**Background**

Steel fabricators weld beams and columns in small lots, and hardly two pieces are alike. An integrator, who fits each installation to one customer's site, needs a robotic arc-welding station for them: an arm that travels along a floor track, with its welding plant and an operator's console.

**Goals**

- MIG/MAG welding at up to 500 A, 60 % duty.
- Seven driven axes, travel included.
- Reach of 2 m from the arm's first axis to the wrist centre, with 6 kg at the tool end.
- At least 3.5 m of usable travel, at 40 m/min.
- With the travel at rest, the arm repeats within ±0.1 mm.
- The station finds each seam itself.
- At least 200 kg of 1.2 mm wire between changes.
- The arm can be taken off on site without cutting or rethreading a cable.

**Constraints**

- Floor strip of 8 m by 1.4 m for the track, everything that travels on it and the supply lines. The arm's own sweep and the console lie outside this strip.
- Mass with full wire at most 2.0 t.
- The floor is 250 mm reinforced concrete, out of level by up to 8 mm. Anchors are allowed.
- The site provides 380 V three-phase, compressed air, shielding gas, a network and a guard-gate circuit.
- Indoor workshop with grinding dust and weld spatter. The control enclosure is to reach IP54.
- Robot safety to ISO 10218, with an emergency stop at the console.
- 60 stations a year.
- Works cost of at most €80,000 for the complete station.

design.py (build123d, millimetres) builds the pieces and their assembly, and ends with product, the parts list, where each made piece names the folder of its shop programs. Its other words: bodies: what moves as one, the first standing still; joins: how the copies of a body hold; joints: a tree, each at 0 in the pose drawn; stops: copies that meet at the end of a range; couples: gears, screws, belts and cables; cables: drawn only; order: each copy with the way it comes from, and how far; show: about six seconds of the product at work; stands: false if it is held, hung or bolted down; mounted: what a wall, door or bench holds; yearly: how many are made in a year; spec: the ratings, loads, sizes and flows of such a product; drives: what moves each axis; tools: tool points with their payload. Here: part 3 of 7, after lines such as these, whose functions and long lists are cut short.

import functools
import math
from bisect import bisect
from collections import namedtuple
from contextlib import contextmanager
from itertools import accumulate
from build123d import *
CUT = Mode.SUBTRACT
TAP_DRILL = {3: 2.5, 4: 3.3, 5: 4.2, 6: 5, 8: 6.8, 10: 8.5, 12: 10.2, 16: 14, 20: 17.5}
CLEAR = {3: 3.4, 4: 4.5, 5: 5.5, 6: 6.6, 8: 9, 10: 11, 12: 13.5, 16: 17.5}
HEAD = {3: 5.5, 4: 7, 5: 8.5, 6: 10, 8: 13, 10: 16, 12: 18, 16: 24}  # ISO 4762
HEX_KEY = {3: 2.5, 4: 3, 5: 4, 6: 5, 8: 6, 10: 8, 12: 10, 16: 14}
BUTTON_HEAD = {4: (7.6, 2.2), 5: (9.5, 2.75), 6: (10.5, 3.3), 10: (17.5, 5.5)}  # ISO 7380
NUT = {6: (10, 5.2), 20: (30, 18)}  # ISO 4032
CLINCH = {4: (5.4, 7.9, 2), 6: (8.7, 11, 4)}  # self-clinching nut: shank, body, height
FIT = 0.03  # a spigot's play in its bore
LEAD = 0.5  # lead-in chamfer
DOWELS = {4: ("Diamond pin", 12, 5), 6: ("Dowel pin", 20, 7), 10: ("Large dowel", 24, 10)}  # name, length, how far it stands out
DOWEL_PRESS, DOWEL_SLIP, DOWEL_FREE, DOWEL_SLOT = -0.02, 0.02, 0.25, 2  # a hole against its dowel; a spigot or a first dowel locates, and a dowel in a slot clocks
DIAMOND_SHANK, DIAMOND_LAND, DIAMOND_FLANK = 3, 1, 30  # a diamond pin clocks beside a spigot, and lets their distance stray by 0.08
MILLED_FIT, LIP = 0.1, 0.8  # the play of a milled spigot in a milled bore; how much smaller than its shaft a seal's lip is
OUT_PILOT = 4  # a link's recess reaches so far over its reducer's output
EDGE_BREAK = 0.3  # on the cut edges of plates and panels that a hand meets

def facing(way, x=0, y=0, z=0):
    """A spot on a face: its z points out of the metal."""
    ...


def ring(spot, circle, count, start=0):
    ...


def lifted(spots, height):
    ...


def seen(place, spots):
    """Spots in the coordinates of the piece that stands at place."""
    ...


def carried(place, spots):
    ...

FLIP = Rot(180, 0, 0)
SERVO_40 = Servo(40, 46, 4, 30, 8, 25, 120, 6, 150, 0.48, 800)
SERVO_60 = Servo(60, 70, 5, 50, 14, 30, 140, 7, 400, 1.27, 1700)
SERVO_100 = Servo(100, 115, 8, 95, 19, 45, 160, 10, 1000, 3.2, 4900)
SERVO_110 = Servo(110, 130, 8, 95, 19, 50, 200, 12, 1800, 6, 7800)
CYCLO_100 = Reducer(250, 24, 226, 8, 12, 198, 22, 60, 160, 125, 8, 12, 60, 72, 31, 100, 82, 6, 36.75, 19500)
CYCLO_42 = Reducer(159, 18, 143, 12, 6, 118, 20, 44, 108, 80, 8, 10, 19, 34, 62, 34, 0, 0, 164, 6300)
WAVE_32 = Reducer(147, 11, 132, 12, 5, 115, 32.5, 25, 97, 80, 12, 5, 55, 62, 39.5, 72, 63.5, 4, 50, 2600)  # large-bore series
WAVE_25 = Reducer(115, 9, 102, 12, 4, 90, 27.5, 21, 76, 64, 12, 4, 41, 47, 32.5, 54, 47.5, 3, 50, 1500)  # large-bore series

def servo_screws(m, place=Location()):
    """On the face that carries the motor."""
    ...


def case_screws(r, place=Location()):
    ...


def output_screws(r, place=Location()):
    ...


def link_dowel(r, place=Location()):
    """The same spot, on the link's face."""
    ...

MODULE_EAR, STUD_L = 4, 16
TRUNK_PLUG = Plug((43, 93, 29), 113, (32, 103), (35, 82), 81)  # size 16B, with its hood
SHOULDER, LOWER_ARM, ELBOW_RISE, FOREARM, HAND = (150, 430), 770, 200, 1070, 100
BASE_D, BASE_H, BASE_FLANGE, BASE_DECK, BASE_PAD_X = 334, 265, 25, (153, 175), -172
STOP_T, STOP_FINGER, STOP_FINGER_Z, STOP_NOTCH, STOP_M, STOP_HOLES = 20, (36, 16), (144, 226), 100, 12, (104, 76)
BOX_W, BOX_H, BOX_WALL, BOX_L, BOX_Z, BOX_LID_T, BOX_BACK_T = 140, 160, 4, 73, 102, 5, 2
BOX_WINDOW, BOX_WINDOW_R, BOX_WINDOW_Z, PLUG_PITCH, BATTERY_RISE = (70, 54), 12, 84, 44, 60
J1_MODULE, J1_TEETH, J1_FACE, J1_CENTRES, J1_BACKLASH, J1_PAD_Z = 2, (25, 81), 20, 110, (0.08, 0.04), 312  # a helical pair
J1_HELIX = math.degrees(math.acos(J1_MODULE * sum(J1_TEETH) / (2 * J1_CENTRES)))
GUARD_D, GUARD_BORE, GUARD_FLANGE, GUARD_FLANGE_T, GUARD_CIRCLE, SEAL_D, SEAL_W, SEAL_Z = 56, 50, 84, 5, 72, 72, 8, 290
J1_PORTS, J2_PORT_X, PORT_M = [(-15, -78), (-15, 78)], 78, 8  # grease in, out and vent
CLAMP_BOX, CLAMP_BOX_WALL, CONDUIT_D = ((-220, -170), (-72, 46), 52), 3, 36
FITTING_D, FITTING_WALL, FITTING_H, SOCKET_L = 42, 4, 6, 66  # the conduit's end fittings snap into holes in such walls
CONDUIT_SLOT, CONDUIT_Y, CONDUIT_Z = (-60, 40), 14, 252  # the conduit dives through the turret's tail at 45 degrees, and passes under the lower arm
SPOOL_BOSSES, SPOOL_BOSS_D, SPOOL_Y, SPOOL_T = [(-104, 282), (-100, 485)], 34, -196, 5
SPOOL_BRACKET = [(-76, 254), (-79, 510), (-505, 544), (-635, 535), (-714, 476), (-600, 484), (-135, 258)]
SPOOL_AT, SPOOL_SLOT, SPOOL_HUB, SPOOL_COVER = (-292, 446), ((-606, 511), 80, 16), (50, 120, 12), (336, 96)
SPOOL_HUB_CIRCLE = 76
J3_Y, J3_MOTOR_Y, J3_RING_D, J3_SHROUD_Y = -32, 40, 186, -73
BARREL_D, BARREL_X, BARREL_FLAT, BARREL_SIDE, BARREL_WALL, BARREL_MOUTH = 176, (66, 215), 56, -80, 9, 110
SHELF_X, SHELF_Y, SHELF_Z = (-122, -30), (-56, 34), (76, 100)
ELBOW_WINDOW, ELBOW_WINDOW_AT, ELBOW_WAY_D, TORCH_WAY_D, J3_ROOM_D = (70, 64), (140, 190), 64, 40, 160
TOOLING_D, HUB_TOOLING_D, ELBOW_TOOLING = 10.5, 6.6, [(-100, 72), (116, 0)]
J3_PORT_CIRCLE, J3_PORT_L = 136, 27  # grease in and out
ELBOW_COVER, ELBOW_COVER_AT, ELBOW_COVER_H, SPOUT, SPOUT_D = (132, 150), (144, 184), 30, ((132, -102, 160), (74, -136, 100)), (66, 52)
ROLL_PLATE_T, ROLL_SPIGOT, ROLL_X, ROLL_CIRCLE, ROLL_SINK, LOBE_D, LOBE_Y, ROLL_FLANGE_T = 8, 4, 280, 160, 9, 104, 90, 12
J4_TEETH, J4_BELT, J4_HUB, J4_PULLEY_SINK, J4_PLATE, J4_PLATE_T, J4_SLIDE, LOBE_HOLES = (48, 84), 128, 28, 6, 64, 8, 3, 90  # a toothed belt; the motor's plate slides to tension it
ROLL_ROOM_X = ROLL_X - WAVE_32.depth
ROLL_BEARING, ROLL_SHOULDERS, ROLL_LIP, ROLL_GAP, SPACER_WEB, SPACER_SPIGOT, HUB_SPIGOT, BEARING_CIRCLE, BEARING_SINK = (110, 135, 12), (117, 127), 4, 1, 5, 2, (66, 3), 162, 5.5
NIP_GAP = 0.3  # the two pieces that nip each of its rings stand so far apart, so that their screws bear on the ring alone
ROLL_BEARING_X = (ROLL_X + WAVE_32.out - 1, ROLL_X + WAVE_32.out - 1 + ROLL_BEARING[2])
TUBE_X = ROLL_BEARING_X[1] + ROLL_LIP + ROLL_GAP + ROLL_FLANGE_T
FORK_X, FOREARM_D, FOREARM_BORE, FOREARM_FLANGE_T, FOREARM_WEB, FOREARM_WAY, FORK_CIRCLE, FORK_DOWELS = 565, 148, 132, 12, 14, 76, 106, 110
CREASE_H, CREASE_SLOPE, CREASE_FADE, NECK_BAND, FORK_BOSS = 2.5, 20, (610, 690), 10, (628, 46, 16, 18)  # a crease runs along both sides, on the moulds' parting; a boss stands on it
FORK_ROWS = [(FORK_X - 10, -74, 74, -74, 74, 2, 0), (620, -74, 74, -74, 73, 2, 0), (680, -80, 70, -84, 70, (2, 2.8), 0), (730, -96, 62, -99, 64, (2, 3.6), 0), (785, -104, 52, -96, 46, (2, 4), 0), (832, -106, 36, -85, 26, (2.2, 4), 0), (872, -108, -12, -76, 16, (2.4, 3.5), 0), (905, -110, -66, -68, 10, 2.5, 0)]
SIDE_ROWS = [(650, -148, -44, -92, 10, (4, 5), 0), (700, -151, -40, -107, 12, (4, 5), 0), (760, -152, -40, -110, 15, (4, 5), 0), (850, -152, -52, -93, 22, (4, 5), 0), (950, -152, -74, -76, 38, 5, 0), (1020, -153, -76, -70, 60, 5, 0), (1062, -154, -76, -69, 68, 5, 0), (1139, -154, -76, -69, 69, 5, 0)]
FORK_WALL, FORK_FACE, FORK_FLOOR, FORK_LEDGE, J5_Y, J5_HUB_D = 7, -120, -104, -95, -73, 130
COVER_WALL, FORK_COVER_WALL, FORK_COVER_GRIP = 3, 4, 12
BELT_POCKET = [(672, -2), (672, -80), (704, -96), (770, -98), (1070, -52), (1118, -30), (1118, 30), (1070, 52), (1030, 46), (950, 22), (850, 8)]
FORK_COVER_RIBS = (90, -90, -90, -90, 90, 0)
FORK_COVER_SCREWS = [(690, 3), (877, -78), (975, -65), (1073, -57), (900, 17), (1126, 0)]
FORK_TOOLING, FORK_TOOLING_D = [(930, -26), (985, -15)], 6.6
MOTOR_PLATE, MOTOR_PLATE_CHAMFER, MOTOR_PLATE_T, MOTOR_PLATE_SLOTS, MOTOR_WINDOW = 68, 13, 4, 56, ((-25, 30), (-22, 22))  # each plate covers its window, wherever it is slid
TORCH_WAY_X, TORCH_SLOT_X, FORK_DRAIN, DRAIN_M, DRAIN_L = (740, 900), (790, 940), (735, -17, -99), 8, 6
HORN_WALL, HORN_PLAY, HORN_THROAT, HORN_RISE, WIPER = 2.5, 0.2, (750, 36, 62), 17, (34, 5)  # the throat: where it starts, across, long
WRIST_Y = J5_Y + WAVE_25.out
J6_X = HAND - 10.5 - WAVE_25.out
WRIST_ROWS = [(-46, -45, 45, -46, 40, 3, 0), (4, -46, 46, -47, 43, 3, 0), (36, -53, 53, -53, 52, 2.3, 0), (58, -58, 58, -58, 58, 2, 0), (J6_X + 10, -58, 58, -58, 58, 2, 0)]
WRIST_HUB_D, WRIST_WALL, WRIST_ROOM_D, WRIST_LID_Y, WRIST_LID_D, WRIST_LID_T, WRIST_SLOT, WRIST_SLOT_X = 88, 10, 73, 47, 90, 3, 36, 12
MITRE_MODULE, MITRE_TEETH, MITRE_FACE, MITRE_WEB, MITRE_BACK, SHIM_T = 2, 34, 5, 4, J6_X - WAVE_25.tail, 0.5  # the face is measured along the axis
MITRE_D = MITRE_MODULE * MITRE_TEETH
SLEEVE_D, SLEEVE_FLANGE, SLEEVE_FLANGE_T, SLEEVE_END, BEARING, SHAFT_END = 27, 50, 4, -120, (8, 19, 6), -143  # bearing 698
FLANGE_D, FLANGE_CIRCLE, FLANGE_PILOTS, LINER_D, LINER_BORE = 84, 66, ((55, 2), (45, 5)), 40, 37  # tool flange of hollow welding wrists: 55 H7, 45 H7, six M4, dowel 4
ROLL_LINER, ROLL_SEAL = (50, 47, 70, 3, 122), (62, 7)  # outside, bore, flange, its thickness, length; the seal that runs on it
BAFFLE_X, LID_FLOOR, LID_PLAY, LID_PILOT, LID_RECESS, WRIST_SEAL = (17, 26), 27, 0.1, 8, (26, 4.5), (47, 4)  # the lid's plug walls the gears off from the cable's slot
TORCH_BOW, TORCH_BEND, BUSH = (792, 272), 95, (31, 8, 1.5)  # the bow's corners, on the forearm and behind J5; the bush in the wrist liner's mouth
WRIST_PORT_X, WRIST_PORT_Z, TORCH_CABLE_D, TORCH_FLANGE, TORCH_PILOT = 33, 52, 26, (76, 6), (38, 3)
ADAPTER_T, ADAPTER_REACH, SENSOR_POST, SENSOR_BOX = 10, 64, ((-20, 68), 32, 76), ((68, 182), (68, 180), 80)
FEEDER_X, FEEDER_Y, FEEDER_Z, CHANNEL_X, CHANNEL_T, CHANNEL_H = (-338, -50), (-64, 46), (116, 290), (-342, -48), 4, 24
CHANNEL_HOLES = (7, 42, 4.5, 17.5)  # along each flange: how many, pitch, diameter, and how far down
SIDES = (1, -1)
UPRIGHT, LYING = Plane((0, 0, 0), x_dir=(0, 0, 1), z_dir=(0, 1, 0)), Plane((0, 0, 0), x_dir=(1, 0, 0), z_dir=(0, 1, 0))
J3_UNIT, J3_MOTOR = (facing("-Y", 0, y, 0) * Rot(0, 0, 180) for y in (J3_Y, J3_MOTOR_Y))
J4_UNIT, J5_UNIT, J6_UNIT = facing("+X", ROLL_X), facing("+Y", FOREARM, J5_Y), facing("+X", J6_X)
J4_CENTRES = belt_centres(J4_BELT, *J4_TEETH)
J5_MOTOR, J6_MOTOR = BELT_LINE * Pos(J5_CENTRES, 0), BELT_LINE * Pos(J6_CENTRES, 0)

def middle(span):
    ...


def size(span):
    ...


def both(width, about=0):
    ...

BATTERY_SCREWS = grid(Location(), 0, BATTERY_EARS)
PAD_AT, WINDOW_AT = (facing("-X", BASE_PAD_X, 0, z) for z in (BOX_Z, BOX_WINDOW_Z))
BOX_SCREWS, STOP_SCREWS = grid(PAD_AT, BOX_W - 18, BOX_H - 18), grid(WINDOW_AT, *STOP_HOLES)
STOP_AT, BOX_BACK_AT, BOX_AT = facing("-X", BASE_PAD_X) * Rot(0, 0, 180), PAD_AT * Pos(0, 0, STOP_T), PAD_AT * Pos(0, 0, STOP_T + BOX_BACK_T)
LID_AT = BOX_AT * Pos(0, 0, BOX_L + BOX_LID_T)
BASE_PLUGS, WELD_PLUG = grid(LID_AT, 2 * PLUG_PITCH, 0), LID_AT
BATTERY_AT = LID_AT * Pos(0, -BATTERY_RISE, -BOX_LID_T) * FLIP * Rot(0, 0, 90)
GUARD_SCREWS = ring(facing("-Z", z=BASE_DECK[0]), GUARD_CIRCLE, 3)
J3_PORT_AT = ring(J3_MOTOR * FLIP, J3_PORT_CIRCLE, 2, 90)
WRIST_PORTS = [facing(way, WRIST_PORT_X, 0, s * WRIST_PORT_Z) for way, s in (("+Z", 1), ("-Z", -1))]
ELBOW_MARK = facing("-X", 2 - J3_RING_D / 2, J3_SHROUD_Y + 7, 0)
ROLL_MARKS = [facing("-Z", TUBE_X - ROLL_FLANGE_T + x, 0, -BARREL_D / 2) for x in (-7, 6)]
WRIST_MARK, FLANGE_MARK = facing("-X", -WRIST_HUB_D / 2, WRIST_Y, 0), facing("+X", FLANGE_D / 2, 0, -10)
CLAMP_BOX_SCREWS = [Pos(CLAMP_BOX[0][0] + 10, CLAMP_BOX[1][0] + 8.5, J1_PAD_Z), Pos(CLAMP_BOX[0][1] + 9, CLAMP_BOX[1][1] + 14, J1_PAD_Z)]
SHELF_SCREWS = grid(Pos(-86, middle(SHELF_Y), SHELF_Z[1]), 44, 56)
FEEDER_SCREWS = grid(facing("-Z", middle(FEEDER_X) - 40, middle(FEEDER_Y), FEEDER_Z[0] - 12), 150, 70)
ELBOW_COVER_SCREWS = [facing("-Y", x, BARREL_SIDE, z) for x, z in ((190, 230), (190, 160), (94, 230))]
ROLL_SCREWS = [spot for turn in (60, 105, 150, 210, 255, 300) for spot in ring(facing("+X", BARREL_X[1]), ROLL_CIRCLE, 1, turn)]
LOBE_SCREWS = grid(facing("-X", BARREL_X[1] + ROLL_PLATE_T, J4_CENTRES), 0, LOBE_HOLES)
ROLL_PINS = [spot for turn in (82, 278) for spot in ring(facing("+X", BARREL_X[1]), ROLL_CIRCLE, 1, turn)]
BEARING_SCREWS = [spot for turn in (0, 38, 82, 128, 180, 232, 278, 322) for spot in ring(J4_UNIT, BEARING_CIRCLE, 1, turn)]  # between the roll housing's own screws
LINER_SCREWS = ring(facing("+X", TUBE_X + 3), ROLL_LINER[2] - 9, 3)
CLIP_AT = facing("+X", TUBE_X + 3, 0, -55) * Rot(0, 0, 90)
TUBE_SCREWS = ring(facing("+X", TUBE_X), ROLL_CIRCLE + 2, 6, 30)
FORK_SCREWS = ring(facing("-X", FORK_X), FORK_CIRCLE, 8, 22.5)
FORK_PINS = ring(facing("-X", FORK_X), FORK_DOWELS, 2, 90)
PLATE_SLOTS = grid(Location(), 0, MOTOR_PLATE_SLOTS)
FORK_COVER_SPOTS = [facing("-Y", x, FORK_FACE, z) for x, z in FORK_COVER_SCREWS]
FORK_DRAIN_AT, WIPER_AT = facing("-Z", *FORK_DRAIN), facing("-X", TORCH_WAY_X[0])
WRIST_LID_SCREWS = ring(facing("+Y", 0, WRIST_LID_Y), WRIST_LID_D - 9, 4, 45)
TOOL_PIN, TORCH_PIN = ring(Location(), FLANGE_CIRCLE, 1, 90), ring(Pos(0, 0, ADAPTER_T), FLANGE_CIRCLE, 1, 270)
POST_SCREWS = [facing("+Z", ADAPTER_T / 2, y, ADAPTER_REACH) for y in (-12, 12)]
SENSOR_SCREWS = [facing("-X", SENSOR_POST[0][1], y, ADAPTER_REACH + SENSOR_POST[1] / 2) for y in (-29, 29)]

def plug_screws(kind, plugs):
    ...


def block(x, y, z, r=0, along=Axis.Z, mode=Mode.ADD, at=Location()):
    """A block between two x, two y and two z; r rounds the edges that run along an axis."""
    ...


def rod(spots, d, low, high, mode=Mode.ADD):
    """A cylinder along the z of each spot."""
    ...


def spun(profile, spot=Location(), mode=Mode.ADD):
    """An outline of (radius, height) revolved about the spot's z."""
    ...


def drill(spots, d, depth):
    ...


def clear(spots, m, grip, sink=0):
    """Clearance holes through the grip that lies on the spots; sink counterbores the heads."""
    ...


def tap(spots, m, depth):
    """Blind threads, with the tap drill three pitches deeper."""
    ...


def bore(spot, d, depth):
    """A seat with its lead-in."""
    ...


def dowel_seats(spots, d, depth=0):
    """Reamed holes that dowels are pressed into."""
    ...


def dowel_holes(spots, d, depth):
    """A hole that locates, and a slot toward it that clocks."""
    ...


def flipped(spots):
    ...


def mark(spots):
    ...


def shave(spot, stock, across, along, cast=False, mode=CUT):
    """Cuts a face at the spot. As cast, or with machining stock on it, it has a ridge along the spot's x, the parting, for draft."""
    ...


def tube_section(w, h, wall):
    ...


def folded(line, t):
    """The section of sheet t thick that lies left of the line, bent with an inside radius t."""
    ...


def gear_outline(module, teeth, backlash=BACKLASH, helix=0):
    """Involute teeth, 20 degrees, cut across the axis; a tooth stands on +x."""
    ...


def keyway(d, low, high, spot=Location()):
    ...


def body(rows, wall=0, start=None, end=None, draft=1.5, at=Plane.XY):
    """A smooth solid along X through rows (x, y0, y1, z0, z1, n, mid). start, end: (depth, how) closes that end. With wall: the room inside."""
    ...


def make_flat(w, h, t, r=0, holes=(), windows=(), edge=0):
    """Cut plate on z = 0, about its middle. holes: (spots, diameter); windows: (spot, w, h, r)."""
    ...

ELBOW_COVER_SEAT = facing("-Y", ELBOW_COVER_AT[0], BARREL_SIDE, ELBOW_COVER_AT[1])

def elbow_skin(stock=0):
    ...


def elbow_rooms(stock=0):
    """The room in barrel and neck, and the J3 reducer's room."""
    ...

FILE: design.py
def make_elbow():
    with BuildPart() as elbow:
        add(elbow_skin())
        add(elbow_rooms(), mode=CUT)
        block((SHELF_X[0] - 5, SHELF_X[1] + 10), both(140), (SHELF_Z[1], SHELF_Z[1] + 20), mode=CUT)
        rod(J3_MOTOR * FLIP, J3_RING_D - 6, 0, 20, CUT)
        bore(J3_UNIT, CYCLO_42.body, 2)
        bore(J3_MOTOR * FLIP, SERVO_100.pilot, 2)
        rod([facing("+Y", x, 0, z) for x, z in ELBOW_TOOLING], TOOLING_D, -80, 60, CUT)
        tap(case_screws(CYCLO_42, J3_UNIT), CYCLO_42.screw, 15)
        tap(servo_screws(SERVO_100, J3_MOTOR), SERVO_100.screw, 18)
        tap(carried(Pos(0, 0, ELBOW_RISE), ROLL_SCREWS), 6, 16)
        tap(SHELF_SCREWS, 6, 14)
        tap(ELBOW_COVER_SCREWS, 4, 12)
        drill(J3_PORT_AT, PORT_M, 14)
        drill(J3_PORT_AT, TAP_DRILL[PORT_M], J3_PORT_L)
        dowel_seats(carried(Pos(0, 0, ELBOW_RISE), ROLL_PINS), 6)
        mark(ELBOW_MARK)
    return elbow.part


def crease(way, rise=CREASE_H):
    """Its section across the forearm, on the side (1 or -1) along x."""
    top, half = FOREARM_D / 2 + rise, 14
    foot = top - half * math.tan(math.radians(CREASE_SLOPE))
    return Face(Wire.make_polygon([(way * foot, -half), (way * top, 0), (way * foot, half)][::way]))


def side_skin(wall=0):
    return body(SIDE_ROWS, wall, start=(26, "y"), end=(69, "y"))


@functools.cache
def fork_skin(stock=0):
    """It runs on past the cover's face; in the mould, that part is a core print."""
    with BuildPart() as skin:
        add(side_skin())
        add(body(FORK_ROWS))
        for s in SIDES:
            loft([Plane.YZ.offset(x) * crease(s, rise) for x, rise in ((FORK_ROWS[0][0], CREASE_H), (CREASE_FADE[0], CREASE_H), (CREASE_FADE[1], -8))], ruled=True)
        x, length, width, height = FORK_BOSS
        with BuildSketch():
            with Locations((x, 1 - FOREARM_D / 2)):
                SlotOverall(length, width)
        extrude(amount=height, taper=8)
        rod(J5_UNIT, J5_HUB_D, -20, 5)
        shave(facing("-X", FORK_X), stock, 160, both(200))
        shave(J5_UNIT, stock, J5_HUB_D + 2, both(J5_HUB_D + 2))
    return skin.part


def belt_pocket(stock=0):
    with BuildSketch(Plane(facing("-Y", 0, FORK_FLOOR - stock, 0))) as outline:
        Polygon(*BELT_POCKET, align=None)
        fillet(outline.vertices(), 12)
        with Locations(*FORK_COVER_SCREWS):
            Circle(6, mode=CUT)
        offset(amount=-7)
        offset(amount=7 - stock)
    return outline.sketch


def torch_way(wall=0):
    """The torch cable leaves the fork through it, toward the wrist."""
    with BuildPart() as way:
        rod(facing("+X"), TORCH_WAY_D - 2 * wall, *TORCH_WAY_X)
        with BuildSketch():
            with Locations((middle(TORCH_SLOT_X), 0)):
                SlotOverall(size(TORCH_SLOT_X) - 2 * wall, TORCH_WAY_D - 2 * wall)
        extrude(amount=52, taper=2)
    return way.part


@functools.cache
def fork_room(stock=0):
    """The rooms of the wrist motors, the torch cable, the belts and the J5 reducer."""
    with BuildPart() as room:
        add(body(FORK_ROWS[:7], FORK_WALL, end=(24, "dome")))
        block((FORK_X - 20, FORK_X + 20), both(200), both(200), mode=CUT)
        block((FORK_X, FOREARM), (-140, FORK_LEDGE), both(300), mode=CUT)
        rod(facing("+X"), FOREARM_WAY, FORK_X - 9, FORK_X + 30)
        add(torch_way())
        for motor in (J5_MOTOR, J6_MOTOR):
            block(*MOTOR_WINDOW, (-48, 6), 4, at=motor)
        extrude(belt_pocket(stock), FORK_FLOOR - FORK_FACE + stock)
        rod(J5_UNIT, WAVE_25.body - 2 * stock, FORK_FLOOR - J5_Y - 4, 10)
        block((FORK_X, FOREARM + 100), (FORK_FACE - 60, FORK_FACE - stock), both(300))
    return room.part


def make_fork():
    with BuildPart() as fork:
        add(fork_skin())
        add(fork_room(), mode=CUT)
        bore(J5_UNIT, WAVE_25.body, 2)
        rod([facing("+Y", x, 0, z) for x, z in FORK_TOOLING], FORK_TOOLING_D, FORK_FLOOR, -60, CUT)
        tap(case_screws(WAVE_25, J5_UNIT), WAVE_25.screw, 13)
        tap(FORK_SCREWS, 6, 13)
        dowel_seats(FORK_PINS, 6)
        drill([*carried(J5_MOTOR, PLATE_SLOTS), *carried(J6_MOTOR, PLATE_SLOTS)], 4, 14)
        tap(FORK_COVER_SPOTS, 4, 10)
        rod(FORK_DRAIN_AT, DRAIN_M, -2 * FORK_WALL, 2, CUT)
    return fork.part


@functools.cache
def wrist_skin(stock=0):
    with BuildPart() as skin:
        add(body(WRIST_ROWS, start=(44, "z"), at=LYING))
        spun([(0, WRIST_Y - OUT_PILOT - stock), (WRIST_HUB_D / 2, WRIST_Y - OUT_PILOT - stock), (WRIST_HUB_D / 2 + 1, -10), (0, -10)], facing("+Y"))
        spun([(0, 10), (WRIST_LID_D / 2 + 1, 10), (WRIST_LID_D / 2, WRIST_LID_Y + stock), (0, WRIST_LID_Y + stock)], facing("+Y"))
        shave(J6_UNIT * Rot(0, 0, 90), stock, 120, both(140))
    return skin.part


@functools.cache
def wrist_room(stock=0):
    """The mitre gears' room, with the slot in which the torch cable swings."""
    with BuildPart() as room:
        rod(facing("+Y"), WRIST_ROOM_D - 2 * stock, WRIST_Y + WRIST_WALL + stock, WRIST_LID_Y + 9)
        rod(facing("+X"), MITRE_D + 7, BAFFLE_X[1], J6_X + 9)
        block((-60, WRIST_SLOT_X), both(WRIST_SLOT), both(120), 6)
    return room.part


WRIST_PIN = seen(Pos(FOREARM, 0, 0), link_dowel(WAVE_25, J5_UNIT))


def make_wrist_housing():
    with BuildPart() as wrist:
        add(wrist_skin())
        add(wrist_room(), mode=CUT)
        rod(facing("-Y", 0, WRIST_Y - OUT_PILOT), WAVE_25.od + 4, 0, 10, CUT)
        bore(facing("-Y", 0, WRIST_Y - OUT_PILOT), WAVE_25.out_d + FIT, OUT_PILOT)
        rod(facing("+Y", 0, WRIST_LID_Y), WRIST_LID_D + 2, 0, 10, CUT)
        bore(J6_UNIT, WAVE_25.body, WAVE_25.depth + 0.5)
        bore(facing("-Y", 0, WRIST_Y), SLEEVE_FLANGE, SLEEVE_FLANGE_T)
        drill(facing("-Y", 0, WRIST_Y), SLEEVE_D + 1, WRIST_WALL)
        clear(seen(Pos(FOREARM, 0, 0), output_screws(WAVE_25, J5_UNIT)), WAVE_25.out_screw, WRIST_WALL)
        tap(case_screws(WAVE_25, J6_UNIT), WAVE_25.screw, 9)
        bore(facing("+Y", 0, WRIST_LID_Y), WRIST_ROOM_D, 2)
        tap(WRIST_LID_SCREWS, 3, 7)
        dowel_seats(WRIST_PIN, DIAMOND_SHANK, WRIST_WALL)
        rod(WRIST_PORTS, 6, MITRE_D / 2 - WRIST_PORT_Z, 4, CUT)  # grease in and out
        mark(WRIST_MARK)
    return wrist.part


@functools.cache
def fork_cover_room():
    with BuildPart() as room:
        add(side_skin(FORK_COVER_WALL))
        for spot, turn in zip(FORK_COVER_SPOTS, FORK_COVER_RIBS):  # each boss runs into the wall
            with BuildSketch(Plane(spot * Pos(0, 0, -8) * Rot(0, 0, turn))):
                with Locations((12, 0)):
                    SlotCenterToCenter(24, 14)
            extrude(amount=58, taper=-1.5, mode=CUT)
    return room.part


def make_fork_cover():
    with BuildPart() as cover:
        add(side_skin())
        add(fork_cover_room(), mode=CUT)
        block((FORK_X, FOREARM + 100), (FORK_FACE, 0), both(300), mode=CUT)
        clear(FORK_COVER_SPOTS, 4, FORK_COVER_GRIP + 14, 14)
    return cover.part


# ---------------------------------------------------------------- arm: covers, printed in nylon and painted
SPOUT_AT, SPOUT_L = Location(Plane(SPOUT[0], z_dir=Vector(SPOUT[1]) - Vector(SPOUT[0]))), math.dist(*SPOUT)
SOCKET_AT = Pos(middle(CLAMP_BOX[0]), CONDUIT_Y) * Rot(-45, 0, 0)

CONDUIT_ENDS = Pos(0, 0, J1_PAD_Z) * SOCKET_AT * Pos(0, 0, SOCKET_L), SPOUT_AT * Pos(0, 0, SPOUT_L)  # on the turret, and on the elbow


def make_elbow_cover():
    with BuildPart() as cover:
        for wall, mode in ((0, Mode.ADD), (COVER_WALL, CUT)):
            with BuildPart(mode=mode) as shell:
                with BuildSketch(Plane(ELBOW_COVER_SEAT)):
                    RectangleRounded(ELBOW_COVER[0] - 2 * wall, ELBOW_COVER[1] - 2 * wall, 34 - wall)
                extrude(amount=ELBOW_COVER_H - wall)
                fillet(shell.edges().group_by(Axis.Y)[0], 20 - wall)
                with Locations(SPOUT_AT):
                    Sphere(SPOUT_D[0] / 2 - wall)
                reach = SPOUT_L - FITTING_WALL * bool(wall)
                spun([(0, 4), (SPOUT_D[0] / 2 - wall - 0.6, 4), (SPOUT_D[1] / 2 - wall, reach), (0, reach)], SPOUT_AT)
                if wall:
                    rod(ELBOW_COVER_SCREWS, 13, 0, 50, CUT)
        block((0, 300), (BARREL_SIDE, 0), (0, 400), mode=CUT)
        drill(SPOUT_AT * Pos(0, 0, SPOUT_L), FITTING_D + 0.4, FITTING_WALL)
        clear(ELBOW_COVER_SCREWS, 4, ELBOW_COVER_H, 20)
    return cover.part


def make_cable_horn():
    """It lines the fork's slot and shuts the motors' room off from it; its throat gives the torch cable room to bow, and a wiper grips it in the neck."""
    x, d, length = HORN_THROAT
    throat = Pos(x, 0) * Rot(0, 90 - HORN_RISE, 0)
    with BuildPart() as horn:
        for wall, mode in ((0, Mode.ADD), (HORN_WALL, CUT)):
            add(torch_way(HORN_PLAY + wall), mode=mode)
            rod(throat, d - 2 * wall, 0, length, mode)
        add(body(FORK_ROWS), mode=Mode.INTERSECT)
        rod(WIPER_AT, TORCH_WAY_D - HORN_WALL, -WIPER[1] - 2, 0)
        drill(WIPER_AT, *WIPER)
        drill(WIPER_AT, TORCH_CABLE_D + 4, WIPER[1] + 2)
    return horn.part


def make_harness_box():
    """Its socket takes the fitting at the conduit's lower end."""
    (x, y, h), w = CLAMP_BOX, CLAMP_BOX_WALL
    with BuildPart() as box:
        block(x, y, (0, h), 8)
        fillet(box.edges().group_by(Axis.Z)[-1], 6)
        block((x[0] + 6, x[1] + 3), (y[1] - 2, y[1] + 20), (0, 5), 1)
        block((x[1], x[1] + 16), (y[1] + 9.5, y[1] + 20), (0, 5), 1)
        rod(SOCKET_AT, SPOUT_D[1], SPOUT_D[1] / 2 + 2, SOCKET_L)
        block((x[0] + w, x[1] - w), (y[0] + w, y[1] - w), (0, h - w), 5, mode=CUT)
        sunk, beside = lifted(CLAMP_BOX_SCREWS, -J1_PAD_Z)
        rod(sunk, 15, 0, h - w)
        rod(SOCKET_AT, FITTING_D + 0.4, 0, SOCKET_L, CUT)
        rod(SOCKET_AT, SPOUT_D[1] - 2 * w, SOCKET_L - 14, SOCKET_L - FITTING_WALL, CUT)
        clear([sunk], 5, h, h - 5)
        clear([beside], 5, 5)
    return box.part


# ---------------------------------------------------------------- arm: turned and milled pieces; outlines are (radius, length)
def make_turned(profile):
    with BuildPart() as piece:
        spun(profile)
    return piece.part


LID_L, LID_R = WRIST_LID_Y + LID_FLOOR, (WRIST_ROOM_D - LID_PLAY) / 2
WRIST_LID = [(0, -LID_L), (LID_R - LEAD, -LID_L), (LID_R, LEAD - LID_L), (LID_R, 0), (WRIST_LID_D / 2, 0), (WRIST_LID_D / 2, WRIST_LID_T - LEAD), (WRIST_LID_D / 2 - LEAD, WRIST_LID_T), (0, WRIST_LID_T)]
WRIST_LID_AT, WRIST_SEAL_AT = facing("+Y", 0, WRIST_LID_Y), facing("+X", BAFFLE_X[1], 0, -WRIST_LID_Y)


def make_wrist_lid():
    """Its plug goes in with liquid gasket, and with its lip seal on the liner it shuts the mitre gears' room."""
    with BuildPart() as lid:
        spun(WRIST_LID)
        drill(facing("-Z", z=-LID_L), *LID_RECESS)
        block((BAFFLE_X[1], WRIST_ROOM_D), both(WRIST_ROOM_D), (-LID_L, -LID_PILOT), mode=CUT)
        block((-WRIST_ROOM_D, BAFFLE_X[0]), both(WRIST_ROOM_D), both(WRIST_SLOT, -WRIST_LID_Y), mode=CUT)
        bore(WRIST_SEAL_AT, *WRIST_SEAL)
        drill(WRIST_SEAL_AT, LINER_D + 2, size(BAFFLE_X) + 1)
        clear(seen(WRIST_LID_AT, WRIST_LID_SCREWS), 3, WRIST_LID_T)
    return lid.part


GUARD_L = SEAL_Z + SEAL_W + 10 - BASE_DECK[0]
GUARD = [(GUARD_BORE / 2 + 1, -GUARD_FLANGE_T), (GUARD_FLANGE / 2, -GUARD_FLANGE_T), (GUARD_FLANGE / 2, 0), ((GUARD_D - FIT) / 2, 0), ((GUARD_D - FIT) / 2, GUARD_L - 2), (GUARD_D / 2 - 0.8, GUARD_L),
         (GUARD_BORE / 2 + 1, GUARD_L), (GUARD_BORE / 2, GUARD_L - 1), (GUARD_BORE / 2, 1 - GUARD_FLANGE_T)]


def make_cable_guard():
    """The tube that leads the harness through J1."""
    with BuildPart() as guard:
        spun(GUARD)
        clear(seen(Pos(0, 0, BASE_DECK[0]), GUARD_SCREWS), 4, GUARD_FLANGE_T)
    return guard.part


WHEEL_SINK, PINION_HUB, PINION_HUB_L = 7, 40, 18
J1_RADII = [J1_CENTRES * teeth / sum(J1_TEETH) for teeth in J1_TEETH]
J1_LEADS = [hand * 2 * math.pi * r / math.tan(math.radians(J1_HELIX)) for r, hand in zip(J1_RADII, SIDES)]  # the pinion is right-handed
J1_TOOTH_AT = [turn - 180 * J1_FACE / lead_ for turn, lead_ in zip((90, 0), J1_LEADS)]  # on z = 0; halfway up the face, a tooth of the pinion stands in a gap of the wheel
PINION_SET_SCREW = facing("-X", -PINION_HUB / 2, 0, -PINION_HUB_L / 2)


def helical_teeth(k):
    """Of the pinion (0) or the wheel (1)."""
    outline = Rot(0, 0, J1_TOOTH_AT[k]) * gear_outline(J1_MODULE, J1_TEETH[k], J1_BACKLASH[k], J1_HELIX)
    return Solid.extrude_linear_with_rotation(outline, (0, 0, 0), (0, 0, J1_FACE), 360 * J1_FACE / J1_LEADS[k])


def wheel_blank(stock=0):
    """It is centred on the reducer's input end, which enters at z = 0."""
    tip, seat, way = J1_RADII[1] + J1_MODULE, (CYCLO_100.in_d + FIT) / 2, CYCLO_100.bore / 2 + 0.5
    return [(seat + LEAD, 0), (tip, 0), (tip, J1_FACE), (way, J1_FACE), (way, 2), (seat - stock, 2), (seat - stock, LEAD + stock)]


def pinion_blank(stock=0):
    tip, r, hub, low = J1_RADII[0] + J1_MODULE, SERVO_110.shaft / 2, PINION_HUB / 2, -PINION_HUB_L
    return [(r + LEAD, low), (hub, low), (hub, 0), (tip, 0), (tip, J1_FACE), (r + LEAD, J1_FACE), (r - stock, J1_FACE - LEAD - stock), (r - stock, low + LEAD + stock)]


def make_wheel():
    with BuildPart() as wheel:
        add(helical_teeth(1))
        rod(Location(), CYCLO_100.bore + 1, 0, J1_FACE, CUT)
        bore(FLIP, CYCLO_100.in_d + FIT, 2)
        clear(ring(Pos(0, 0, 2), CYCLO_100.in_circle, 6), CYCLO_100.in_screw, J1_FACE - 2, WHEEL_SINK)
    return wheel.part


def make_pinion():
    """Keyed to the motor's shaft; a set screw holds it against the teeth's 150 N of thrust."""
    with BuildPart() as pinion:
        add(helical_teeth(0))
        rod(Location(), PINION_HUB, -PINION_HUB_L, 0)
        for end in (Pos(0, 0, J1_FACE), facing("-Z", z=-PINION_HUB_L)):
            bore(end, SERVO_110.shaft, J1_FACE)
        keyway(SERVO_110.shaft, -PINION_HUB_L, J1_FACE)
        drill(PINION_SET_SCREW, 5, PINION_HUB / 2)
    return pinion.part


def hull(big, small, centres):
    """Round two circles of these diameters, one at the origin and one on +x."""
    with BuildSketch(mode=Mode.PRIVATE) as outline:
        with BuildLine():
            lean = math.degrees(math.acos((big - small) / 2 / centres))
            first = CenterArc((0, 0), big / 2, lean, 360 - 2 * lean)
            second = CenterArc((centres, 0), small / 2, -lean, 2 * lean)
            Line(first @ 0, second @ 1)
            Line(first @ 1, second @ 0)
        make_face()
    return outline.sketch


def roll_outline():
    """Round the barrel, with a lobe for the J4 motor's pulley."""
    return hull(BARREL_D, LOBE_D, LOBE_Y)


def roll_belt_room():
    return hull(2 * pulley_r(J4_TEETH[1]) + 16, SERVO_60.pilot + 4 * J4_SLIDE, J4_CENTRES)


ROLL_PLATE_AT = facing("+X", BARREL_X[1])
ROLL_HOUSING_AT = facing("+X", BARREL_X[1] + ROLL_PLATE_T)
ROLL_HOUSING_L = ROLL_X - BARREL_X[1] - ROLL_PLATE_T
ROLL_ROOM_L = ROLL_ROOM_X - BARREL_X[1] - ROLL_PLATE_T
ROLL_WINDOW = SERVO_60.pilot + 2  # the motor's pulley passes through it


def make_roll_plate():
    with BuildPart() as plate:
        extrude(roll_outline(), ROLL_PLATE_T)
        top, r = ROLL_PLATE_T + ROLL_SPIGOT, (WAVE_32.body - MILLED_FIT) / 2
        spun([(0, ROLL_PLATE_T), (r, ROLL_PLATE_T), (r, top - LEAD), (r - LEAD, top), (0, top)])  # it enters the housing's bore, and so centres the seal
        rod(Location(), ROLL_LINER[0] + 6, 0, top, CUT)
        bore(Pos(0, 0, top), *ROLL_SEAL)
        dowel_holes(seen(ROLL_PLATE_AT, lifted(ROLL_PINS, ROLL_PLATE_T)), 6, ROLL_PLATE_T)
        with BuildSketch():
            with Locations((J4_CENTRES, 0)):
                SlotCenterToCenter(2 * J4_SLIDE, ROLL_WINDOW)
        extrude(amount=ROLL_PLATE_T, mode=CUT)
        clear(seen(ROLL_PLATE_AT, ROLL_SCREWS), 6, ROLL_PLATE_T)
        clear(seen(ROLL_PLATE_AT, LOBE_SCREWS), 5, ROLL_PLATE_T)
    return plate.part


def make_roll_motor_plate():
    """It covers the roll plate's window, and its slots tension the belt."""
    with BuildPart() as plate:
        with BuildSketch():
            RectangleRounded(J4_PLATE, J4_PLATE, 3)
            RectangleRounded(28, LOBE_HOLES + 22, 12)
            Circle(SERVO_60.pilot / 2 + 0.15, mode=CUT)
            with GridLocations(0, LOBE_HOLES, 1, 2):
                SlotCenterToCenter(2 * J4_SLIDE, CLEAR[5] + 0.3, mode=CUT)
        extrude(amount=J4_PLATE_T)
        drill(servo_screws(SERVO_60), SERVO_60.screw, J4_PLATE_T)
    return plate.part


def make_roll_housing():
    with BuildPart() as housing:
        extrude(roll_outline(), ROLL_HOUSING_L)
        bore(Pos(0, 0, ROLL_HOUSING_L), WAVE_32.body, ROLL_HOUSING_L)
        extrude(roll_belt_room(), ROLL_ROOM_L, mode=CUT)
        clear(lifted(seen(ROLL_HOUSING_AT, ROLL_SCREWS), ROLL_PLATE_T), 6, ROLL_HOUSING_L, ROLL_SINK)
        tap(case_screws(WAVE_32, Pos(0, 0, ROLL_HOUSING_L)), WAVE_32.screw, 12)
        tap(seen(ROLL_HOUSING_AT, BEARING_SCREWS), 5, 13)
        tap(seen(ROLL_HOUSING_AT, LOBE_SCREWS), 5, 12)
    return housing.part


# The spacer is centred on the reducer's rim, and the bearing housing on the spacer; between them they nip the outer ring. Hub and flange nip the inner one.
# Both rings of screws are tightened crosswise, in steps, to 3 N m.
SPACER_L, HOUSING_L, HUB_L = ROLL_BEARING_X[0] - SPACER_SPIGOT - NIP_GAP - ROLL_X, SPACER_SPIGOT + ROLL_BEARING[2] + ROLL_LIP, ROLL_BEARING_X[1] - ROLL_X - WAVE_32.out
BEARING_HOUSING_AT, ROLL_HUB_AT, ROLL_FLANGE_AT = J4_UNIT * Pos(0, 0, SPACER_L + NIP_GAP), J4_UNIT * Pos(0, 0, WAVE_32.out), facing("+X", ROLL_BEARING_X[1])
ROLL_JOURNAL = ROLL_BEARING[0] + 0.012  # k5
HUB_PIN = ring(ROLL_FLANGE_AT, WAVE_32.out_circle, 1, 180)


def spacer_outline():
    r, rim, way, spigot, web, top = BARREL_D / 2, (WAVE_32.od + FIT) / 2, ROLL_SHOULDERS[1] / 2, (ROLL_BEARING[1] - FIT) / 2, SPACER_L - SPACER_WEB, SPACER_L + NIP_GAP + SPACER_SPIGOT
    return [(rim + LEAD, 0), (r - LEAD, 0), (r, LEAD), (r, SPACER_L - EDGE_BREAK), (r - EDGE_BREAK, SPACER_L), (spigot, SPACER_L),
            (spigot, top - LEAD), (spigot - LEAD, top), (way, top), (way, web), (rim, web), (rim, LEAD)]


def make_bearing_spacer():
    with BuildPart() as spacer:
        spun(spacer_outline())
        clear(seen(J4_UNIT, BEARING_SCREWS), 5, SPACER_L)
    return spacer.part


def bearing_housing_outline():
    r, seat, way, lip = BARREL_D / 2, (ROLL_BEARING[1] + FIT) / 2, ROLL_SHOULDERS[1] / 2, HOUSING_L - ROLL_LIP
    return [(seat + LEAD, 0), (r - EDGE_BREAK, 0), (r, EDGE_BREAK), (r, HOUSING_L - LEAD), (r - LEAD, HOUSING_L), (way, HOUSING_L), (way, lip), (seat, lip), (seat, LEAD)]


def make_bearing_housing():
    with BuildPart() as housing:
        spun(bearing_housing_outline())
        clear(seen(J4_UNIT, BEARING_SCREWS), 5, HOUSING_L, BEARING_SINK)
        mark(seen(BEARING_HOUSING_AT, ROLL_MARKS[:1]))
    return housing.part


def hub_outline(stock=0):
    """The reducer's output ends at z = 0."""
    seat, shoulder, r, way, low = (WAVE_32.out_d + FIT) / 2, ROLL_SHOULDERS[0] / 2, ROLL_JOURNAL / 2 + stock, (ROLL_LINER[0] + 1) / 2, HUB_L - ROLL_BEARING[2]
    spigot, top = (HUB_SPIGOT[0] - FIT) / 2, HUB_L + HUB_SPIGOT[1]
    return [(way, 0), (seat, 0), (seat, LEAD - OUT_PILOT), (seat + LEAD, -OUT_PILOT), (shoulder, -OUT_PILOT), (shoulder, low), (r, low), (r, HUB_L - LEAD - stock), (r - LEAD - stock, HUB_L),
            (spigot, HUB_L), (spigot, top - LEAD), (spigot - LEAD, top), (way + LEAD, top), (way, top - LEAD)]


def make_roll_hub():
    with BuildPart() as hub:
        spun(hub_outline())
        clear(seen(ROLL_HUB_AT, output_screws(WAVE_32, J4_UNIT)), WAVE_32.out_screw, HUB_L)
        dowel_seats(seen(ROLL_HUB_AT, link_dowel(WAVE_32, J4_UNIT) + HUB_PIN), DIAMOND_SHANK, HUB_L)
    return hub.part


ROLL_FLANGE_L = TUBE_X - ROLL_BEARING_X[1]


def roll_flange_outline():
    r, boss, seat, way, spigot = BARREL_D / 2, ROLL_SHOULDERS[0] / 2, HUB_SPIGOT[0] / 2, ROLL_LINER[0] / 2, (FOREARM_BORE + 2 - 4 * FIT) / 2
    floor_, back, top, land = HUB_SPIGOT[1] + LEAD, ROLL_FLANGE_L - ROLL_FLANGE_T, ROLL_FLANGE_L + 3, ROLL_BEARING[0] / 2 + LEAD
    return [(way, floor_), (seat, floor_), (seat, NIP_GAP + LEAD), (seat + LEAD, NIP_GAP), (land - NIP_GAP, NIP_GAP), (land, 0), (boss, 0),
            (boss, back), (r - 1, back), (r, back + 1), (r, ROLL_FLANGE_L - 1), (r - 1, ROLL_FLANGE_L),
            (spigot, ROLL_FLANGE_L), (spigot, top - LEAD), (spigot - LEAD, top), (way + LEAD, top), (way, top - LEAD)]


def make_roll_flange():
    with BuildPart() as flange:
        spun(roll_flange_outline())
        clear(lifted(seen(ROLL_FLANGE_AT, output_screws(WAVE_32, J4_UNIT)), HUB_L), WAVE_32.out_screw, ROLL_FLANGE_L + 3)
        drill(seen(ROLL_FLANGE_AT, TUBE_SCREWS), 6, ROLL_FLANGE_T)
        tap(seen(ROLL_FLANGE_AT, LINER_SCREWS + [CLIP_AT]), 4, 9)
        drill(flipped(seen(ROLL_FLANGE_AT, HUB_PIN)), 4 + DOWEL_SLIP, DOWELS[4][2] + 2)
        mark(seen(ROLL_FLANGE_AT, ROLL_MARKS[1:]))
    return flange.part


def liner(d, bore_d, flange, t, length):
    """A steel tube with a flange at z = 0; a lip seal runs on its far end."""
    r = (d - FIT) / 2
    return [(bore_d / 2 + 0.5, -length), (d / 2 - 0.4, -length), (r, 1.5 - length), (r, 0), (flange / 2, 0), (flange / 2, t), (bore_d / 2 + 1, t), (bore_d / 2, t - 1), (bore_d / 2, 0.5 - length)]


ROLL_LINER_OUTLINE, LINER_MOUTH = liner(*ROLL_LINER), BAFFLE_X[0] + 1 + BUSH[2]
WRIST_LINER_OUTLINE = liner(LINER_D, LINER_BORE, FLANGE_PILOTS[1][0] - 0.5, 3.3, HAND - FLANGE_PILOTS[1][1] - LINER_MOUTH)  # the torch adapter shuts its flange in
ROLL_LINER_AT = ROLL_FLANGE_AT * Pos(0, 0, ROLL_FLANGE_L + 3)


def make_roll_liner():
    with BuildPart() as tube:
        spun(ROLL_LINER_OUTLINE)
        clear(seen(ROLL_LINER_AT, LINER_SCREWS), 4, ROLL_LINER[3])
    return tube.part


TUBE_L = FORK_X - TUBE_X
FOREARM_TUBE = [(FOREARM_BORE / 2 + 1.5, 0), (BARREL_D / 2 - 1, 0), (BARREL_D / 2, 1), (BARREL_D / 2, FOREARM_FLANGE_T - 2), (BARREL_D / 2 - 2, FOREARM_FLANGE_T), (FOREARM_D / 2 + 1, FOREARM_FLANGE_T), (FOREARM_D / 2, FOREARM_FLANGE_T + 1),
                (FOREARM_D / 2, TUBE_L - 1), (FOREARM_D / 2 - 1, TUBE_L), (FOREARM_WAY / 2, TUBE_L), (FOREARM_WAY / 2, TUBE_L - FOREARM_WEB), (FOREARM_BORE / 2 - 3, TUBE_L - FOREARM_WEB),
                (FOREARM_BORE / 2, TUBE_L - FOREARM_WEB - 3), (FOREARM_BORE / 2, 4), (FOREARM_BORE / 2 + 1, 4), (FOREARM_BORE / 2 + 1, LEAD)]
TUBE_AT = facing("+X", TUBE_X) * Rot(0, 0, 90)
CREASE_ENDS = [(FOREARM_D / 2 - 4, FOREARM_FLANGE_T), (FOREARM_D / 2 + 4, FOREARM_FLANGE_T + 2 * NECK_BAND), (FOREARM_D / 2 + 4, TUBE_L - 5), (FOREARM_D / 2 - 1, TUBE_L), (FOREARM_D / 2 - 4, TUBE_L)]  # where the lathe runs them out


def tube_creases():
    for s in SIDES:
        extrude(Rot(0, 0, 90) * crease(s), TUBE_L + 8, dir=(0, 0, 1))


def make_forearm_tube():
    with BuildPart() as tube:
        tube_creases()
        spun(CREASE_ENDS, mode=Mode.INTERSECT)
        spun(FOREARM_TUBE)
        clear(seen(TUBE_AT, TUBE_SCREWS), 6, FOREARM_FLANGE_T)
        clear(seen(TUBE_AT, FORK_SCREWS), 6, FOREARM_WEB)
        for pin, play in zip(seen(TUBE_AT, FORK_PINS), (DOWEL_SLIP, DOWEL_FREE)):
            rod(pin, 6 + play, 0, FOREARM_WEB, CUT)
    return tube.part


def make_motor_plate():
    """Its slots tension the belt."""
    with BuildPart() as plate:
        with BuildSketch():
            Rectangle(MOTOR_PLATE, MOTOR_PLATE)
            chamfer(vertices(), MOTOR_PLATE_CHAMFER)
            Circle(SERVO_40.pilot / 2 + 0.15, mode=CUT)
            with Locations(*PLATE_SLOTS):
                SlotOverall(10, CLEAR[4], mode=CUT)
        extrude(amount=MOTOR_PLATE_T)
        drill(servo_screws(SERVO_40), SERVO_40.screw, MOTOR_PLATE_T)
    return plate.part


# The J6 shaft and its sleeve stand on the J5 output face; their z points into the wrist.
SLEEVE_L, SHAFT_L, MITRE_Z = WRIST_Y - SLEEVE_END, WRIST_Y - SHAFT_END, -WRIST_Y - MITRE_BACK
SLEEVE_NOSE = WRIST_WALL
BEARING_SEAT, BEARING_JOURNAL, SLEEVE_BORE = BEARING[1] - 0.01, BEARING[0] + 0.006, 16  # N7 and k5: the rings are pressed in and on
SHAFT_TOP, JOURNAL = MITRE_Z + 6, BEARING[0] / 2
SLEEVE_SEATS = [(-SLEEVE_L, BEARING[2] - SLEEVE_L), (SLEEVE_NOSE - BEARING[2], SLEEVE_NOSE)]
SHAFT_FLAT, SHAFT_FLATS = 3.2, [(-SHAFT_L, 10 - SHAFT_L), (SLEEVE_NOSE + 2, SHAFT_TOP)]


def sleeve_outline(stock=0):
    r, flange, seat, lead = SLEEVE_D / 2, (SLEEVE_FLANGE - FIT) / 2, BEARING_SEAT / 2 - stock, LEAD + stock
    (low, lower), (upper, high) = SLEEVE_SEATS
    return [(seat + lead, low), (r - LEAD, low), (r, low + LEAD), (r, 0), (flange, 0), (flange, SLEEVE_FLANGE_T - LEAD), (SLEEVE_FLANGE / 2 - LEAD, SLEEVE_FLANGE_T), (r, SLEEVE_FLANGE_T), (r, high),
            (seat + lead, high), (seat, high - lead), (seat, upper), (SLEEVE_BORE / 2, upper), (SLEEVE_BORE / 2, lower), (seat, lower), (seat, low + lead)]


def shaft_outline(stock=0):
    r, lead, lower, upper = BEARING_JOURNAL / 2 + stock, LEAD + stock, SLEEVE_SEATS[0][1], SLEEVE_SEATS[1][0]
    return [(0, -SHAFT_L), (r - lead, -SHAFT_L), (r, lead - SHAFT_L), (r, lower), (JOURNAL + 1, lower), (JOURNAL + 1, upper), (r, upper), (r, SHAFT_TOP - lead), (r - lead, SHAFT_TOP), (0, SHAFT_TOP)]


def make_wrist_shaft():
    with BuildPart() as shaft:
        spun(shaft_outline())
        for span in SHAFT_FLATS:
            block((SHAFT_FLAT, 8), both(10), span, mode=CUT)
        tap(Pos(0, 0, SHAFT_TOP), 3, 8)
    return shaft.part


FLANGE_T = HAND - J6_X - WAVE_25.out
(PILOT_A, DEPTH_A), (PILOT_B, DEPTH_B) = FLANGE_PILOTS
FLANGE_SEAT, FLANGE_BACK = (WAVE_25.out_d + FIT) / 2, -FLANGE_T - OUT_PILOT
TOOL_FLANGE = [(LINER_D / 2, -FLANGE_T), (FLANGE_SEAT, -FLANGE_T), (FLANGE_SEAT, FLANGE_BACK + LEAD), (FLANGE_SEAT + LEAD, FLANGE_BACK), (FLANGE_D / 2, FLANGE_BACK),
               (FLANGE_D / 2, -LEAD), (FLANGE_D / 2 - LEAD, 0), (PILOT_A / 2 + LEAD, 0), (PILOT_A / 2, -LEAD), (PILOT_A / 2, -DEPTH_A), (PILOT_B / 2, -DEPTH_A),
               (PILOT_B / 2, -DEPTH_B), (LINER_D / 2 + LEAD, -DEPTH_B), (LINER_D / 2, -DEPTH_B - LEAD)]
FLANGE_SINK, FLANGE_PIN = 6.5, link_dowel(WAVE_25, Pos(0, 0, -FLANGE_T - WAVE_25.out))


def make_tool_flange():
    with BuildPart() as flange:
        spun(TOOL_FLANGE)
        clear(output_screws(WAVE_25, Pos(0, 0, -FLANGE_T - WAVE_25.out)), WAVE_25.out_screw, FLANGE_T, FLANGE_SINK)
        drill(ring(Location(), FLANGE_CIRCLE, 6), 4, FLANGE_T)
        dowel_seats(FLANGE_PIN + TOOL_PIN, DIAMOND_SHANK, FLANGE_T)
        mark(FLANGE_MARK)
    return flange.part


def adapter_outline():
    with BuildSketch() as outline:
        Circle(FLANGE_D / 2 + 2)
        with Locations((0, ADAPTER_REACH / 2)):
            Rectangle(FLANGE_D + 4, ADAPTER_REACH)
        fillet(outline.vertices().group_by(Axis.Y)[-1], 3)
    return outline.sketch


def make_torch_adapter():
    with BuildPart() as adapter:
        extrude(adapter_outline(), ADAPTER_T)
        rod(Location(), PILOT_A - FIT, 0.5 - DEPTH_A, 0)
        rod(Location(), TORCH_PILOT[0], -DEPTH_A, ADAPTER_T, CUT)
        rod(TOOL_PIN, 4 + DOWEL_SLIP, 0, ADAPTER_T, CUT)
        dowel_seats(TORCH_PIN, DIAMOND_SHANK, ADAPTER_T)
        clear(ring(Location(), FLANGE_CIRCLE, 6), 4, ADAPTER_T)
        tap(seen(facing("+X"), POST_SCREWS), 5, 12)
    return adapter.part


POST_WINDOW = ((44, 68), 26)


def make_sensor_post():
    x, t, w = SENSOR_POST
    with BuildPart() as post:
        block(x, both(w), (ADAPTER_REACH, ADAPTER_REACH + t), 3)
        block((POST_WINDOW[0][0], POST_WINDOW[0][1] + 9), both(POST_WINDOW[1]), (ADAPTER_REACH, ADAPTER_REACH + t), 6, mode=CUT)
        clear(POST_SCREWS, 5, t, 6)
        clear(SENSOR_SCREWS, 6, size(x))
    return post.part


# ---------------------------------------------------------------- arm: sheet and tube
def make_stop_plate():
    """It lies under the connector box; the notches give the finger room to bend."""
    (root, tip), (low, high), top = STOP_FINGER, STOP_FINGER_Z, BOX_Z + BOX_H / 2
    half = [(BOX_W / 2, top - BOX_H), (BOX_W / 2, top), (STOP_NOTCH / 2, top), (STOP_NOTCH / 2, low), (root / 2, low), (tip / 2, high)]
    with BuildPart() as plate:
        with BuildSketch() as outline:
            Polygon(*half, *[(-x, y) for x, y in half[::-1]], align=None)
            fillet(outline.vertices().filter_by(lambda v: v.Y < high - 1), 2 * BOX_WALL)
            fillet(outline.vertices().group_by(Axis.Y)[-1], 3)
            with Locations((0, BOX_WINDOW_Z)):
                RectangleRounded(*BOX_WINDOW, BOX_WINDOW_R, mode=CUT)
        extrude(amount=STOP_T)
        clear(seen(STOP_AT, STOP_SCREWS), STOP_M, STOP_T)
        clear(seen(STOP_AT, BOX_SCREWS), 5, STOP_T)
    return plate.part


def make_box_back():
    """It shuts the connector box off from the stop plate's notches."""
    holes = [(seen(PAD_AT, STOP_SCREWS), CLEAR[STOP_M]), (seen(PAD_AT, BOX_SCREWS), CLEAR[5])]
    return make_flat(BOX_W, BOX_H, BOX_BACK_T, 2 * BOX_WALL, holes, [(PAD_AT.inverse() * WINDOW_AT, *BOX_WINDOW, BOX_WINDOW_R)])


def make_connector_box():
    with BuildPart() as box:
        extrude(tube_section(BOX_W, BOX_H, BOX_WALL), BOX_L)
    return box.part

def make_connector_lid():
    with BuildPart() as lid:
        with BuildSketch():
            RectangleRounded(BOX_W, BOX_H, 2 * BOX_WALL)
            with Locations(*seen(LID_AT, [*BASE_PLUGS, WELD_PLUG])):
                RectangleRounded(*TRUNK_PLUG.window, 3, mode=CUT)
        extrude(amount=-BOX_LID_T)
        drill(seen(PAD_AT, BOX_SCREWS), CLEAR[5], BOX_LID_T)
        drill(seen(LID_AT, plug_screws(TRUNK_PLUG, [*BASE_PLUGS, WELD_PLUG])), 4, BOX_LID_T)
        drill(seen(LID_AT, carried(BATTERY_AT, BATTERY_SCREWS)), 3, BOX_LID_T)
    return lid.part


def make_spool_bracket():
    with BuildPart() as bracket:
        with BuildSketch():
            Polygon(*SPOOL_BRACKET, align=None)
            fillet(vertices(), 8)
            with Locations(SPOOL_SLOT[0]):
                SlotOverall(*SPOOL_SLOT[1:], mode=CUT)
            with Locations(*SPOOL_BOSSES):
                Circle(CLEAR[10] / 2, mode=CUT)
            with Locations(SPOOL_AT):
                with PolarLocations(SPOOL_HUB_CIRCLE / 2, 3):
                    Circle(CLEAR[8] / 2, mode=CUT)
        extrude(amount=SPOOL_T)
    return bracket.part


CHANNEL_AT = Pos(CHANNEL_X[0], middle(SHELF_Y), SHELF_Z[1] + CHANNEL_T)


def make_feeder_channel():
    half = size(FEEDER_Y) / 2 + 2
    with BuildPart() as channel:
        extrude(Plane.YZ * folded([(half, -CHANNEL_H), (half, 0), (-half, 0), (-half, -CHANNEL_H)], CHANNEL_T), size(CHANNEL_X), dir=(1, 0, 0))
        clear(seen(CHANNEL_AT, SHELF_SCREWS), 6, CHANNEL_T)
        clear(seen(CHANNEL_AT, FEEDER_SCREWS), 6, CHANNEL_T)
        count, pitch, d, drop = CHANNEL_HOLES
        rod([facing("+Y", pitch * (k + 0.5), 0, -drop) for k in range(count)], d, -half, half, CUT)
    return channel.part


# ---------------------------------------------------------------- standard parts
def make_screw(standard, m, length):
    with BuildPart() as screw:
        shank = [(0, -length), (m / 2 - 0.4, -length), (m / 2, 0.4 - length)]
        if standard == "ISO4762":
            top, head = m, [(m / 2, 0), (HEAD[m] / 2, 0), (HEAD[m] / 2, 0.9 * m), (HEAD[m] / 2 - 0.1 * m, m)]
        elif standard == "ISO7380":
            d, top = BUTTON_HEAD[m]
            head = [(m / 2, 0), (d / 2, 0), (d / 2, 0.15 * top), (0.45 * d, 0.4 * top), (0.22 * d, top)]
        else:
            top, head = 0, [(m / 2, 0)]
        spun([*shank, *head, (0, top)])
        with BuildSketch(Plane.XY.offset(top)):
            RegularPolygon((HEX_KEY[m] if standard == "ISO4762" else 0.55 * m) / 2, 6, major_radius=False)
        extrude(amount=-0.5 * m, mode=CUT)
    return screw.part


def make_nut(m, flats, height):
    with BuildPart() as nut:
        with BuildSketch():
            RegularPolygon(flats / 2, 6, major_radius=False)
            Circle(m / 2, mode=CUT)
        extrude(amount=height)
    return nut.part


def make_locking_nut(m):
    flats, height = NUT[m]
    with BuildPart() as nut:
        add(make_nut(m, flats, height))
        spun([(m / 2, height), (0.47 * flats, height), (0.4 * flats, height + 0.3 * m), (m / 2, height + 0.3 * m)])
    return nut.part


def make_clinch_nut(m):
    shank, d, h = CLINCH[m]
    return make_turned([(m / 2, -0.9), (shank / 2, -0.9), (shank / 2, 0), (d / 2, 0), (d / 2, h), (m / 2, h)])


def make_weld_stud():
    return make_turned([(0, 0), (3.75, 0), (3.75, 1), (3, 1), (3, STUD_L), (0, STUD_L)])


def make_clinch_stud():
    return make_turned([(0, 0), (3, 0), (3, STUD_L - 0.6), (2.4, STUD_L), (0, STUD_L)])


RING_HOLE = 6.4  # hole in the palm
RING_B = 11  # palm width
RING_T = 2.0  # palm thickness
RING_L = 26  # length overall
RING_TUBE = 6.8  # tube diameter
RING_INNER = 4.8  # tube bore
RING_BARREL = 9  # tube length for the crimp
RING_WIRE = facing("+X", RING_L - RING_B / 2, 0, RING_TUBE / 2)


def make_ring_lug():
    end = RING_L - RING_B / 2
    with BuildPart() as lug:
        with BuildSketch():
            Circle(RING_B / 2)
            with Locations((RING_B / 4, 0)):
                Rectangle(RING_B / 2 + 0.2, RING_B)
            Circle(RING_HOLE / 2, mode=Mode.SUBTRACT)
        extrude(amount=RING_T)
        with BuildSketch(Plane.YZ.offset(RING_B / 2)):  # the flat palm opens into the tube
            with Locations((0, RING_T / 2)):
                RectangleRounded(RING_B, RING_T, 0.2 * RING_T)
        with BuildSketch(Plane.YZ.offset(end - RING_BARREL)):
            with Locations((0, RING_TUBE / 2)):
                RectangleRounded(RING_TUBE, RING_TUBE, RING_TUBE / 2 - 0.02)  # as good as round
        loft()
        with BuildSketch(Plane.YZ.offset(end - RING_BARREL)):
            with Locations((0, RING_TUBE / 2)):
                Circle(RING_TUBE / 2)
        extrude(amount=RING_BARREL)
        with BuildSketch(Plane.YZ.offset(end)):
            with Locations((0, RING_TUBE / 2)):
                Circle(RING_INNER / 2)
        extrude(amount=-RING_BARREL, mode=Mode.SUBTRACT)
        with Locations((end - RING_BARREL + 1.3, 0, RING_TUBE)):
            Cylinder(0.8, RING_TUBE, mode=Mode.SUBTRACT)  # to see that the wire is home
    return lug.part


WASHER_HOLE = 6.4  # hole
WASHER_D = 18  # outer diameter
WASHER_T = 1.6  # thickness


def make_washer():
    with BuildPart() as washer:
        Cylinder(WASHER_D / 2, WASHER_T, align=(Align.CENTER, Align.CENTER, Align.MIN))
        fillet(washer.edges().filter_by(GeomType.CIRCLE).sort_by(Axis.Z)[-1], 0.2 * WASHER_T)  # the punch rolls one edge over
        Hole(WASHER_HOLE / 2)
    return washer.part


def make_pin(d):
    length, edge = DOWELS[d][1], 0.1 * d if d > 6 else 0.4
    return make_turned([(0, 0), (d / 2 - edge, 0), (d / 2, edge), (d / 2, length - edge), (d / 2 - edge, length), (0, length)])


def make_diamond_pin(d):
    """The shank is pressed in to the shoulder; the head bears on two lands, at +y and -y, and gives way along x, toward the spigot."""
    (_, length, out), shank, land, edge = DOWELS[d], DIAMOND_SHANK / 2, DIAMOND_LAND / 2, 0.4
    tip = land + d / 2 * math.tan(math.radians(DIAMOND_FLANK))
    with BuildPart() as pin:
        spun([(0, 0), (shank - edge, 0), (shank, edge), (shank, length - out), (d / 2, length - out), (d / 2, length - edge), (d / 2 - edge, length), (0, length)])
        with BuildSketch(Plane.XY.offset(length - out)):
            Circle(d)
            Polygon((tip, 0), (land, d / 2), (-land, d / 2), (-tip, 0), (-land, -d / 2), (land, -d / 2), align=None, mode=CUT)
        extrude(amount=out, mode=CUT)
    return pin.part
